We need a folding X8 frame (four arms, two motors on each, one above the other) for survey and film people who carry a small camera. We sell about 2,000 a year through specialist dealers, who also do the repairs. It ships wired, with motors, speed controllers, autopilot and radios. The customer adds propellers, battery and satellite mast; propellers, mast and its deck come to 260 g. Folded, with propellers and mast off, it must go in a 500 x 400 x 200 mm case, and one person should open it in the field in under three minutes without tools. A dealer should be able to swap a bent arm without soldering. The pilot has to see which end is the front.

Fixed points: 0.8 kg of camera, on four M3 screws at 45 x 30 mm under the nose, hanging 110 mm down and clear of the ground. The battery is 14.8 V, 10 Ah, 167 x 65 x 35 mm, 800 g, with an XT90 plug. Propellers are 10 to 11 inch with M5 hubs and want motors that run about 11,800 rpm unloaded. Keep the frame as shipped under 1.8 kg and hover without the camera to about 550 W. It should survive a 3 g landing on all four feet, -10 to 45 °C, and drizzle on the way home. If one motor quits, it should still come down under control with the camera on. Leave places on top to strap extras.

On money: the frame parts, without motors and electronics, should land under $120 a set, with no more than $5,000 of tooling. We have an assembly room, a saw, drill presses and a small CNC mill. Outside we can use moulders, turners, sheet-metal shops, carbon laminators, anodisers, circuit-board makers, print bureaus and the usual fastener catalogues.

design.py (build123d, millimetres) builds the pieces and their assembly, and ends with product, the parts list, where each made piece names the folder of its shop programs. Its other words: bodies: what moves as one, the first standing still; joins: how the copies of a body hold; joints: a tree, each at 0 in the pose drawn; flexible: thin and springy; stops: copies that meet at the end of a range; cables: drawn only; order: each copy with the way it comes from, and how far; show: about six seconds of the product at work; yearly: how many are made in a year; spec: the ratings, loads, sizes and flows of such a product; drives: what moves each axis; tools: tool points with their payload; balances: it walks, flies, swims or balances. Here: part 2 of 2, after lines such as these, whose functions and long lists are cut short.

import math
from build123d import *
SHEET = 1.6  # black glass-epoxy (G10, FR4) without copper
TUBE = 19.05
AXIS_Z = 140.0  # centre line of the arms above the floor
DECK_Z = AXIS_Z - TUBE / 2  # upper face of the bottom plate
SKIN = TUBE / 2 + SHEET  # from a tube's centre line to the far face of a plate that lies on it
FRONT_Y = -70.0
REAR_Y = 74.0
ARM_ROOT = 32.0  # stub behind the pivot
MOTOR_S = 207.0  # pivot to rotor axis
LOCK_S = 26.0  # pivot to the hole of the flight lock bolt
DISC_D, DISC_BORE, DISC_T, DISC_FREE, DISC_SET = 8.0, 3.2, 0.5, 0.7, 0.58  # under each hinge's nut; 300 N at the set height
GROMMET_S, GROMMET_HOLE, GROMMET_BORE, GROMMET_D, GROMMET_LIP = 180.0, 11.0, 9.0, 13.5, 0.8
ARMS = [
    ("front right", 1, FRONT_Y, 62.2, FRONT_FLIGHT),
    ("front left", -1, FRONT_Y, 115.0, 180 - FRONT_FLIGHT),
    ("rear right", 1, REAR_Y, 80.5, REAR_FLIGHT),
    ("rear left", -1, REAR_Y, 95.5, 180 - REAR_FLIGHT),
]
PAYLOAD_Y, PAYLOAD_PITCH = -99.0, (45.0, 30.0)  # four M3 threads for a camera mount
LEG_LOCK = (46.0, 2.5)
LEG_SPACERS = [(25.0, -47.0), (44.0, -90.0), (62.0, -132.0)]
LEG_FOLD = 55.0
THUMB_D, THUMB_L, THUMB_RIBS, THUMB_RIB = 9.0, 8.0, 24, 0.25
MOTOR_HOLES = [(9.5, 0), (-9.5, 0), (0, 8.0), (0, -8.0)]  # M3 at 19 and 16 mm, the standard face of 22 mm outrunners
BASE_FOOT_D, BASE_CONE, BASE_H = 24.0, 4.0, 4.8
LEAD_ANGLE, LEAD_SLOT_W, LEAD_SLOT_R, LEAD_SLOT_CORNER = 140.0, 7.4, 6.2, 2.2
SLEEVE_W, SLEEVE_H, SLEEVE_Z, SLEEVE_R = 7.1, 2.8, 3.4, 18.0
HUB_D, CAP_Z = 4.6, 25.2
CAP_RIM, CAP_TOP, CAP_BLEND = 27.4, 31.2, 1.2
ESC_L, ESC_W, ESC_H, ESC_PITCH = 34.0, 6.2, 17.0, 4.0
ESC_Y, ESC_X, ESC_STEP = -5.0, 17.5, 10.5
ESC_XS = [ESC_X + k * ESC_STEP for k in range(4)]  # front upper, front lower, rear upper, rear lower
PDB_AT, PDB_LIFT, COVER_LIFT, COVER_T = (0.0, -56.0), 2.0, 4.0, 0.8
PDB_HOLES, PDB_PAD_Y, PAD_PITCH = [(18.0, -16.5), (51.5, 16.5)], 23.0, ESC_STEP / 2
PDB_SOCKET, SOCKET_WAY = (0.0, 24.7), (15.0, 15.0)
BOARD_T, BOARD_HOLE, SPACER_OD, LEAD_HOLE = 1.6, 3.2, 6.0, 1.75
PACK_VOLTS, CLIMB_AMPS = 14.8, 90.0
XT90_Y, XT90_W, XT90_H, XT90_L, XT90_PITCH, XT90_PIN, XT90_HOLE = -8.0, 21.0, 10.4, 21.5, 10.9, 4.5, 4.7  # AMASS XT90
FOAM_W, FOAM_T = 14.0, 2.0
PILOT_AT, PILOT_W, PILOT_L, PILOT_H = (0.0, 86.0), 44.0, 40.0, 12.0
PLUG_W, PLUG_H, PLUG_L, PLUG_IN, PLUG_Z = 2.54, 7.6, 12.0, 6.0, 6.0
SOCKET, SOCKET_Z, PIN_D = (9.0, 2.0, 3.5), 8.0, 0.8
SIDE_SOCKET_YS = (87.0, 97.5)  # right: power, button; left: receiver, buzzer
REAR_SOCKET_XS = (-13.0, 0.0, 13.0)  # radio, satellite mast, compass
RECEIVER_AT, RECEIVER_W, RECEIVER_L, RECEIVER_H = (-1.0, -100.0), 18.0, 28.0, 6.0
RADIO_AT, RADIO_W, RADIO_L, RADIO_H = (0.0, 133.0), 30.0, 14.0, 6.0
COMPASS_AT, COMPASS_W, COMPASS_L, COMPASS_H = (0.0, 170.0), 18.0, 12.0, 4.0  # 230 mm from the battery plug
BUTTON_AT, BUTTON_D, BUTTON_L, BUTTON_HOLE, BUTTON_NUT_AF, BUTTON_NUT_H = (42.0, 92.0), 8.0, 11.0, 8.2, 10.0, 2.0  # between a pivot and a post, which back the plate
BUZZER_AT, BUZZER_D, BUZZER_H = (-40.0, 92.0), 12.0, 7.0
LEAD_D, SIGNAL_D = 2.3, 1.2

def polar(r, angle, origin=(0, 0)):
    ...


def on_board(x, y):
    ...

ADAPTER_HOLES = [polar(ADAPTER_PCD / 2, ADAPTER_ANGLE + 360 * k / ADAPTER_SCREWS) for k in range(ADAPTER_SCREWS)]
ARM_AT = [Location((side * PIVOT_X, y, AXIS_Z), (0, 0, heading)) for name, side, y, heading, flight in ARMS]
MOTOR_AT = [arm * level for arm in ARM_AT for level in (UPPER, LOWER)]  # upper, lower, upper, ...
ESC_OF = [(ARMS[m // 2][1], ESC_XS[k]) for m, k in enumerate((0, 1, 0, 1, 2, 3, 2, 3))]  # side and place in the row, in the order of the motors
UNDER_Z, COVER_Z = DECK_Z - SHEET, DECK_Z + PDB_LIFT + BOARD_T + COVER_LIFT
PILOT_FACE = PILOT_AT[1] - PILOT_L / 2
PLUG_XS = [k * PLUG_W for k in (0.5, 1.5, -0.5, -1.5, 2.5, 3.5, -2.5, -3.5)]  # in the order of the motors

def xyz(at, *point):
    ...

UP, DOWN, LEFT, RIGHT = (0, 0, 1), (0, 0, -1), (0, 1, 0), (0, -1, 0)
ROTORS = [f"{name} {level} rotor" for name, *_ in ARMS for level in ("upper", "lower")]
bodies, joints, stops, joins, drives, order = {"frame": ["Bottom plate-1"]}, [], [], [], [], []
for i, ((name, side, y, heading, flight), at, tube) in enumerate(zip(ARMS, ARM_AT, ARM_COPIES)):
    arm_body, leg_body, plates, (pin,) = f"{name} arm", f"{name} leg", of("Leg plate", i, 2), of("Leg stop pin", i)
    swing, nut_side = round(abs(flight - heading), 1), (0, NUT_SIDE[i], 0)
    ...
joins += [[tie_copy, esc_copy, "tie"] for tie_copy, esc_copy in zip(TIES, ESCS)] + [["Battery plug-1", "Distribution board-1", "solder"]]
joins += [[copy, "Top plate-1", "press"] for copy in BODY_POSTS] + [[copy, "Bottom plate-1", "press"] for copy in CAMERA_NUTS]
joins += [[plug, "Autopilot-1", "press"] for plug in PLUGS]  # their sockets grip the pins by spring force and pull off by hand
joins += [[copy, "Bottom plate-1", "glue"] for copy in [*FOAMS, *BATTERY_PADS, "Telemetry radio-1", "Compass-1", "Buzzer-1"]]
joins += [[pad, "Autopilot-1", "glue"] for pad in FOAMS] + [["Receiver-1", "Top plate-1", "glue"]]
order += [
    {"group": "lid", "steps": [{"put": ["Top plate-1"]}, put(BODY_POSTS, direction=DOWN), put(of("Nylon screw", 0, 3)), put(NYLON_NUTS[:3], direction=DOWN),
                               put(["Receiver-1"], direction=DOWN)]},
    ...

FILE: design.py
# ================================================================ cables
# Rails
#   14.8 V, 40 A in hover (60 A with the payload), 90 A in a climb, 160 A for seconds: 4S 10 Ah pack (not fitted) > XT90 plug, soldered in the
#       distribution board > 0.17 mOhm shunt > two 3 oz planes a pole > an 18 AWG pair to each of the eight 30 A speed controllers.
#   5.3 V, 1.5 A: the board's step-down converter > six-way cable > autopilot > receiver, telemetry radio, compass, buzzer, button.
# Loads and inputs
#   Motor m (1 to 8, 20 A at most): speed controller m, by three 18 AWG leads with bullet plugs, down the tube; no brake, no encoder.
#   Speed controller m: output m of the autopilot, by a signal lead and plug m.
#   Pack voltage and current (20 mV an ampere, to 165 A): the board's divider and amplifier, by the six-way cable.
#       The autopilot holds the lasting current of the pack to the plug's 90 A.
#   Safety button: supply, switch input and lamp of the autopilot, by three leads; it blocks all eight outputs.
#   The main rail has no fuse, so that power cannot drop out in flight: the autopilot lands on a low pack, and unplugging the XT90 isolates.
#   Heading: the compass in the tail, by a four-way cable. One socket is free for the satellite mast.
#   Buzzer: two leads. Receiver: a three-way cable. Telemetry radio: a six-way cable.
RED, BLACK, BLUE, GREY = "#e8483c rubber", "black rubber", "#4f9be0 rubber", "#b8b8b8 rubber"
# Each motor's three leads run one above the other along the tube's inner wall, the side toward which they bend, so that they draw away from the lock bolt.
LANES, RIBBON = (7.1, 4.7), 2.4  # upper and lower motor, from the tube's centre line; pitch of the leads
TUBE_LOW, HIGH, LOW = -4.6, 12.4, 5.6  # the middle lead under the leg's bolts; above the deck, over the board's cover and under the rear loops
# Loops of the folded arms' leads as x, y and height, long enough for the whole swing; upper motor, lower motor
MOUTH_RUNS = (8.0, 9.5, 4.0, 5.2)  # the first bend lies this far out of the tube's mouth, front and rear
FRONT_LOOPS = ([(19.5, -105, HIGH), (13.5, -66, HIGH), (3.7, -40, HIGH), (3.7, -24, HIGH), (3.7, 0, LOW), (3.7, 22, LOW), (ESC_XS[0], 22, LOW)],
               [(17.4, -107.5, HIGH), (11.2, -66.5, HIGH), (1.3, -40, HIGH), (1.3, -24, HIGH), (1.3, 0, LOW), (1.3, 26, LOW), (ESC_XS[1], 26, LOW)])
REAR_LOOPS = ([(40, 34, HIGH), (24, 52, HIGH), (10, 31.5, HIGH), (ESC_XS[2], 21.5, HIGH)],
              [(39.5, 31, HIGH), (24.2, 48.3, HIGH), (13.8, 32.8, HIGH), (ESC_XS[3], 20.5, HIGH)])
WIDE_MOTOR, WIDE_LEAD = 3, (39.5, -117.0)
SIGNAL_X, SIGNAL_TOP, SIGNAL_STEP = 13.0, 17.8, 1.3  # the thin cables lie one above the other beside the hatch


def cable(d, finish, route):
    """route: corners as (body, point); each is rounded to three diameters or more, as far as its neighbours leave room."""
    points = [Vector(p) for body, p in route]
    legs = [b - a for a, b in zip(points, points[1:])]
    half = [0] + [math.tan(math.radians(a.get_angle(b)) / 2) for a, b in zip(legs, legs[1:])] + [0]
    room = [leg.length / max(a + b, 1e-6) for leg, a, b in zip(legs, half, half[1:])]
    through = [(route[0][0], points[0], legs[0])]
    for k in range(1, len(points) - 1):
        reach = max(half[k] * min(room[k - 1], room[k], 5 * d), 1.0)
        for place, leg in ((points[k] - legs[k - 1].normalized() * reach, legs[k - 1]), (points[k] + legs[k].normalized() * reach, legs[k])):
            if (place - through[-1][1]).length > 1.5 and (place - points[-1]).length > 1.5:
                through.append((route[k][0], place, leg))
    through.append((route[-1][0], points[-1], legs[-1]))
    return {"d": d, "finish": finish, "through": [[body, [round(v, 2) for v in p], [round(v, 3) for v in leg.normalized()]] for body, p, leg in through]}


def inside(*points, side=1):
    """Corners between the plates, as x, y and height above the bottom plate."""
    return [("frame", (side * x, y, DECK_Z + h)) for x, y, h in points]


def phase_lead(m, k):
    """Lead k of motor m: from the sleeve into the tube, down to its root, and through a service loop to the speed controller."""
    i, lower = divmod(m, 2)
    name, side, pivot_y, heading, flight = ARMS[i]
    across, n = (1 - k) * (LEAD_D + 0.05), side * LANES[lower]
    tier = ((1, -1, 0), (0, -1, 1))[lower][k] if side > 0 else (-1, 1, 0)[k]
    rise = tier * RIBBON
    sleeve_end, run_out = ([Vector(xyz(MOTOR_AT[m], *polar(across, LEAD_ANGLE - 90, polar(r, LEAD_ANGLE)), SLEEVE_Z)) for r in (SLEEVE_R, SLEEVE_R + (9 if lower else 11.5))])
    if lower:
        z = 1.5 + across
        tip = [(MOTOR_S + 25, 13.5, z), (MOTOR_S + 7, -1, z), (MOTOR_S - 20, -1, TUBE_LOW + rise), (GROMMET_S - 30, n, TUBE_LOW + rise)]
    else:
        along, z = ((0, -1.7), (1.4, 0.8), (-1.4, 0.8))[k]
        tip = [(GROMMET_S + 3 + along, 20, z + 0.2), (GROMMET_S - 2 + along, 2.5, z), (GROMMET_S - 26, n, 3 + rise), (GROMMET_S - 50, n, TUBE_LOW + rise)]
    level = HIGH - TUBE / 2 + rise
    tube = [(LEG_LOCK[0] - 6, n, TUBE_LOW + rise), (8, n, level), (-ARM_ROOT - MOUTH_RUNS[lower + 2 * (pivot_y == REAR_Y)], n, level)]
    loop = [(x, y, h + rise) for x, y, h in (FRONT_LOOPS if pivot_y == FRONT_Y else REAR_LOOPS)[lower]]
    if (m, k) == (WIDE_MOTOR, 0):
        tube = [tube[0], (8, -n, level - 3), (-LOCK_S, -5.5 * side, -5), (-ARM_ROOT - 4, -8 * side, -5)]
        loop = [(*WIDE_LEAD, 6), (loop[0][0], WIDE_LEAD[1], loop[0][2]), *loop[1:]]
    socket = (ESC_OF[m][1], ESC_Y + ESC_L / 2, ESC_H / 2 + tier * ESC_PITCH)
    on_arm = [(f"{name} arm", p) for p in [sleeve_end, run_out, *[xyz(ARM_AT[i], *p) for p in tip + tube]]]
    return cable(LEAD_D, (RED, BLACK, BLUE)[k], on_arm + inside(*loop, socket, side=side))


cables = [phase_lead(m, k) for m in range(8) for k in range(3)]
ON_PDB, ESC_END, RAIL_H = PDB_LIFT + BOARD_T, ESC_Y - ESC_L / 2, FOAM_T + PLUG_Z
for m, (side, x) in enumerate(ESC_OF):
    for pole, finish, h in ((-1, BLACK, 4.9), (1, RED, 6.3)):
        pad = (*on_board(x + pole * PAD_PITCH / 2, PDB_PAD_Y), ON_PDB + LEAD_D / 2)
        cables.append(cable(LEAD_D, finish, inside((x + pole * LEAD_D / 2, ESC_END, h), (pad[0], ESC_END - 6, h), pad, side=side)))
    k, plug_x = ESC_XS.index(x), abs(PLUG_XS[m])
    h, turn_y = SIGNAL_TOP - (4 - k) * SIGNAL_STEP, ESC_END - 4.5 - k * SIGNAL_STEP
    cables.append(cable(SIGNAL_D, BLACK, inside((x, ESC_END, ESC_H - 4), (x, turn_y, h), (SIGNAL_X - 3.5, turn_y, h), (SIGNAL_X - 3.5, ESC_END + 2, h), (SIGNAL_X, ESC_END + 12, h),
                                                (SIGNAL_X, 28, h), (plug_x, 42, h), (plug_x, PILOT_FACE - 13, RAIL_H), (plug_x, PILOT_FACE + PLUG_IN - PLUG_L, RAIL_H), side=side)))

WALL, BACK, LEVEL, SWING_X = PILOT_W / 2 - SOCKET[1], PILOT_AT[1] + PILOT_L / 2 - SOCKET[1], FOAM_T + SOCKET_Z, PILOT_W / 2 + 7
(near_y, far_y), (radio_x, mast_x, compass_x), (socket_x, socket_y) = SIDE_SOCKET_YS, REAR_SOCKET_XS, on_board(*PDB_SOCKET)
RECEIVER_MID, RECEIVER_LEFT = TUBE - RECEIVER_H / 2, RECEIVER_AT[0] - RECEIVER_W / 2
TO_PILOT = [(SIGNAL_X, 0, SIGNAL_TOP), (SIGNAL_X, PILOT_FACE + 4, SIGNAL_TOP), (SWING_X, near_y - 9, SIGNAL_TOP - 2), (SWING_X, near_y, LEVEL), (WALL, near_y, LEVEL)]
cables += [
    cable(SIGNAL_D, RED, inside((socket_x, socket_y + 2.5, ON_PDB + 2), (socket_x, ESC_END - 2, ON_PDB + 2), (7, ESC_END + 2, ON_PDB + 2), (7, ESC_END + 12, SIGNAL_TOP), *TO_PILOT)),
    cable(SIGNAL_D, BLUE, inside((-RECEIVER_AT[0], RECEIVER_AT[1] + RECEIVER_L / 2, RECEIVER_MID), (-RECEIVER_AT[0], -70, SIGNAL_TOP), *TO_PILOT, side=-1)),
    cable(SIGNAL_D, BLACK, inside((radio_x + 2, RADIO_AT[1] - RADIO_L / 2, RADIO_H - 2), (radio_x + 2, BACK + 16, RADIO_H - 2), (radio_x, BACK + 8, LEVEL), (radio_x, BACK, LEVEL))),
    cable(SIGNAL_D, BLACK, inside((COMPASS_AT[0], COMPASS_AT[1] - COMPASS_L / 2, COMPASS_H / 2), (COMPASS_AT[0], 156, COMPASS_H / 2), (compass_x, 142, LEVEL), (compass_x, BACK, LEVEL))),
    # the receiver's two aerials: one stands up through the left slot
    cable(SIGNAL_D, GREY, inside((RECEIVER_LEFT, -97, RECEIVER_MID + 1), (-19, -93, 17.4), (-17.8, -63, 17.4), (-18.5, -55, 28), (-16, -47, 33), (-11.6, -40, 36))),
    cable(SIGNAL_D, GREY, inside((RECEIVER_LEFT, -90, RECEIVER_MID + 1), (-15.5, -86, 17.2), (-13.5, -78, 16.8), (-14.2, -72, 16.8))),
]
for shift, finish in ((-1.5, RED), (0, GREY), (1.5, BLACK)):
    x, y = BUTTON_AT[0], BUTTON_AT[1] + shift
    cables.append(cable(SIGNAL_D, finish, inside((x, y, BUTTON_L - SHEET), (x, y, LEVEL + 5), (SWING_X, far_y + shift, LEVEL), (WALL, far_y + shift, LEVEL))))
for shift, finish in ((-1, RED), (1, BLACK)):
    x, y = BUZZER_AT[0], BUZZER_AT[1] + 3 + shift
    cables.append(cable(SIGNAL_D, finish, inside((x, y, BUZZER_H), (x, y, LEVEL + 2), (-SWING_X, far_y + shift, LEVEL), (-WALL, far_y + shift, LEVEL))))

MOTOR = "brushless outrunner motor 2216, complete and balanced, 12 slots 14 poles, 800 rpm/V, 14.8 V 20 A, sensorless"
LAMINATE = {"material": "FR4", "finish": "#1c1c1c plastic"}
BLACK_ALLOY = {"material": "aluminium 6061-T6", "finish": "#0e0e10 anodised aluminium"}
BLACK_STEEL = {"material": "free-cutting steel 11SMnPb30", "finish": "black zinc steel"}
NYLON = {"material": "PA6", "finish": "#ece8d8 plastic"}
FOLDS = {f"{name} fold": round(abs(flight - heading), 1) for name, side, y, heading, flight in ARMS}  # from folded to flight
LEGS = [f"{name} leg fold" for name, *_ in ARMS]


def tapped(d, pitch, points, top, bottom):
    return [{"male": False, "d": d, "pitch": pitch, "from": [x, y, top], "to": [x, y, bottom]} for x, y in points]


product = {
    "name": "X8 folding coaxial octocopter frame",
    "yearly": 2000,
    "pieces": {
        "Top plate": {"folder": "top_plate", **LAMINATE},
        "Bottom plate": {"folder": "bottom_plate", **LAMINATE},
        "Motor plate": {"folder": "motor_plate", **LAMINATE},
        "Leg plate": {"folder": "leg_plate", **LAMINATE},
        "Blue arm": {"folder": "arm", "material": "aluminium 6063-T6", "finish": "#0a5fdc anodised aluminium"},
        "Black arm": {"folder": "arm", "material": "aluminium 6063-T6", "finish": "#1a1a1a anodised aluminium"},
        "Mount spacer": {"folder": "mount_spacer", **BLACK_ALLOY},
        "Prop adapter": {"folder": "prop_adapter", **BLACK_ALLOY},
        "Thumb nut": {"folder": "thumb_nut", "material": "aluminium 6061-T6", "finish": "aluminium", "threads": tapped(3, 0.5, [(0, 0)], THUMB_L, 0)},
        "Distribution board": {"folder": "distribution_board", "material": "FR4", "finish": "black plastic"},
        "Board cover": {"folder": "board_cover", **LAMINATE},
        "Motor stator": {"bought": MOTOR, **BLACK_ALLOY, "grams": 28.5, "threads": tapped(3, 0.5, MOTOR_HOLES, 0, BASE_H)},
        "Motor winding": {"bought": MOTOR, "material": "copper", "finish": "copper", "grams": 14},
        "Motor lead sleeve": {"bought": MOTOR, "material": "PVC", "finish": "#8c8c8c plastic", "grams": 0.4},
        "Motor rotor": {"bought": MOTOR, "material": "mild steel S235", "finish": "#0a0a0e paint", "grams": 35, "threads": tapped(2, 0.4, ADAPTER_HOLES, CAP_TOP, CAP_Z)},
        "Adapter screw, thread lock": {"bought": "ISO4762 M2x6", "finish": "blackened steel"},
        "Motor screw, thread lock": {"bought": "ISO7380 M3x6"},
        "Mount bolt, thread lock": {"bought": "ISO7380 M3x25", "finish": "zinc steel"},
        "Mount nut": {"bought": "ISO4032 M3", "finish": "blackened steel"},
        "Pivot screw": {"bought": "ISO7045 M3x30"},
        "Pivot lock nut": {"bought": "ISO10511 M3"},
        "Disc spring": {"bought": f"disc spring {DISC_D:g} x {DISC_BORE} x {DISC_T}, {DISC_FREE} high when free", "material": "stainless spring steel 301", "finish": "stainless steel", "grams": 0.17},
        "Lock bolt": {"bought": "ISO7045 M3x30"},
        "Body post": {"bought": "broaching standoff for glass-epoxy, M3 x 19.05, knurled shank, tapped through", **BLACK_STEEL, "grams": 2.6,
                      "threads": tapped(3, 0.5, [(0, 0)], TUBE, 0)},
        "Post screw, thread lock": {"bought": "ISO7380 M3x6"},
        "Payload nut": {"bought": "broaching nut for glass-epoxy, M3, knurled shank", **BLACK_STEEL, "grams": 0.3, "threads": tapped(3, 0.5, [(0, 0)], 1.5, -1.5)},
        "Battery pad": {"bought": "self-adhesive non-slip pad 16 x 16 x 3", "material": "silicone", "finish": "black rubber", "grams": 0.9},
        "Leg stop pin": {"bought": "slotted spring pin ISO 8752 3 x 22", "material": "spring steel", "finish": "blackened steel", "grams": 0.8},
        "Stop screw": {"bought": "ISO4762 M3x6"},
        "Stop lock nut": {"bought": "ISO10511 M3"},
        "Leg bolt": {"bought": "ISO7045 M3x30"},
        "Leg lock nut": {"bought": "ISO10511 M3"},
        "Leg screw, thread lock": {"bought": "ISO7045 M3x6"},
        "Leg spacer": {"bought": "hexagon standoff M3 x 19.05, female-female, black anodised", **BLACK_ALLOY, "grams": 1, "threads": tapped(3, 0.5, [(0, 0)], TUBE, 0)},
        "Nylon screw": {"bought": "ISO7380 M3x4", **NYLON},
        "Nylon nut": {"bought": "ISO4035 M3", **NYLON},
        "Board screw": {"bought": "ISO7380 M3x16"},
        "Board lock nut": {"bought": "ISO10511 M3"},
        "Board spacer": {"bought": "nylon spacer 3.2 x 6 x 2", **NYLON, "finish": "black plastic", "grams": 0.05},
        "Cover spacer": {"bought": "nylon spacer 3.2 x 6 x 4", **NYLON, "finish": "black plastic", "grams": 0.1},
        "Grommet": {"bought": "rubber grommet for an 11 mm hole in 1 mm sheet", "material": "rubber", "finish": "black rubber", "grams": 0.2},
        "Mouth edging": {"bought": "self-adhesive coated nylon tape, 15 wide, 0.15 thick", "material": "PA6", "finish": "black plastic", "grams": 0.02},
        "Speed controller": {"bought": "brushless speed controller (ESC) 30 A, 2-4S 16.8 V, sensorless, with bullet sockets and leads", "material": "FR4", "finish": "#141414 plastic", "grams": 22},
        "Cable tie": {"bought": "nylon cable tie 2.5 x 100", "material": "PA6", "finish": "black plastic", "grams": 0.3, "flexible": True},
        "Foam pad": {"bought": "double-sided damping foam pad 14 x 14 x 2", "material": "foam", "finish": "grey rubber", "grams": 0.1},
        "Autopilot": {"bought": "compact autopilot 32-bit, 5 V 2 W, with gyroscopes, accelerometers and barometer, 8 pulse outputs, USB", "material": "ABS", "finish": "#2a2a2a plastic", "grams": 17},
        "Compass": {"bought": "three-axis compass module, 5 V, I2C, cased", "material": "ABS", "finish": "black plastic", "grams": 2},
        "Signal plug": {"bought": "servo plug, 3 pins at 2.54 mm, keyed", "material": "PA6", "finish": "black plastic", "grams": 0.4},
        "Receiver": {"bought": "radio control receiver 2.4 GHz, 5 V, with wire aerials", "material": "ABS", "finish": "#3fa0d8 plastic", "grams": 6},
        "Telemetry radio": {"bought": "telemetry radio 915 MHz, 5 V 0.5 W", "material": "ABS", "finish": "black plastic", "grams": 8},
        "Safety button": {"bought": "lit safety push button 8 mm, 3.3 V, stops the motor outputs", "material": "PA6", "finish": "red plastic", "grams": 2,
                          "threads": [{"male": True, "d": BUTTON_D, "pitch": 0.75, "from": [0, 0, 0], "to": [0, 0, 7]}]},
        "Button nut": {"bought": "panel nut M8 x 0.75, 10 across flats", "material": "brass C260", "finish": "chrome", "grams": 0.5,
                       "threads": tapped(BUTTON_D, 0.75, [(0, 0)], BUTTON_NUT_H, 0)},
        "Buzzer": {"bought": "piezo buzzer 12 mm, 5 V", "material": "ABS", "finish": "black plastic", "grams": 2},
        "Battery plug": {"bought": "XT90 plug, male, with solder pins for boards, 90 A lasting, 180 A peak", "material": "PA6", "finish": "yellow plastic", "grams": 8},
    },
    "bodies": bodies,
    "joins": joins,
    "joints": joints,
    "stops": stops,
    "drives": drives,
    "tools": [{"on": "Bottom plate-1", "at": [0, PAYLOAD_Y, UNDER_Z], "payload_kg": 0.8}],  # amid the four payload nuts
    "balances": True,
    "cables": cables,
    "order": order,
    "show": [
        {"move": FOLDS, "seconds": 1.5},
        {"move": {rotor: 1800 for rotor in ROTORS}, "seconds": 2.5, "steady": True},
        {"move": {leg: LEG_FOLD for leg in LEGS}, "seconds": 0.8},
        {"move": {leg: 0 for leg in LEGS}, "seconds": 0.7},
        {"move": {fold: 0 for fold in FOLDS}, "seconds": 1.2},
    ],
    # Mass is an estimate: 2560 g in flight, less 800 g of battery and 260 g of propellers, deck and satellite mast. The watts are those of a hover.
    "spec": {"grams": 1500, "volts": PACK_VOLTS, "watts": 550, "use": "outdoor", "celsius": [-10, 45], "rpm": 11800,
             "mates": [["Prop adapter-1", "M5"]],
             # full thrust of a coaxial pair; a landing at 3 g on one leg's share of 3.4 kg, and on the payload; mating the battery plug
             "loads": [{"on": "Motor plate-1", "newtons": 18, "way": UP, "at": xyz(MOTOR_AT[0], 0, 0, 0)},
                       {"on": "Leg plate-1", "newtons": 25, "way": UP, "at": xyz(ARM_AT[0], LEG_SPACERS[-1][0], SKIN - SHEET / 2, -AXIS_Z)},
                       {"on": "Bottom plate-1", "newtons": 24, "way": DOWN, "at": [0, PAYLOAD_Y, UNDER_Z]},
                       {"on": "Battery plug-1", "newtons": 50, "way": UP, "at": [*on_board(0, XT90_Y), DECK_Z + PDB_LIFT - XT90_L]}]},
}
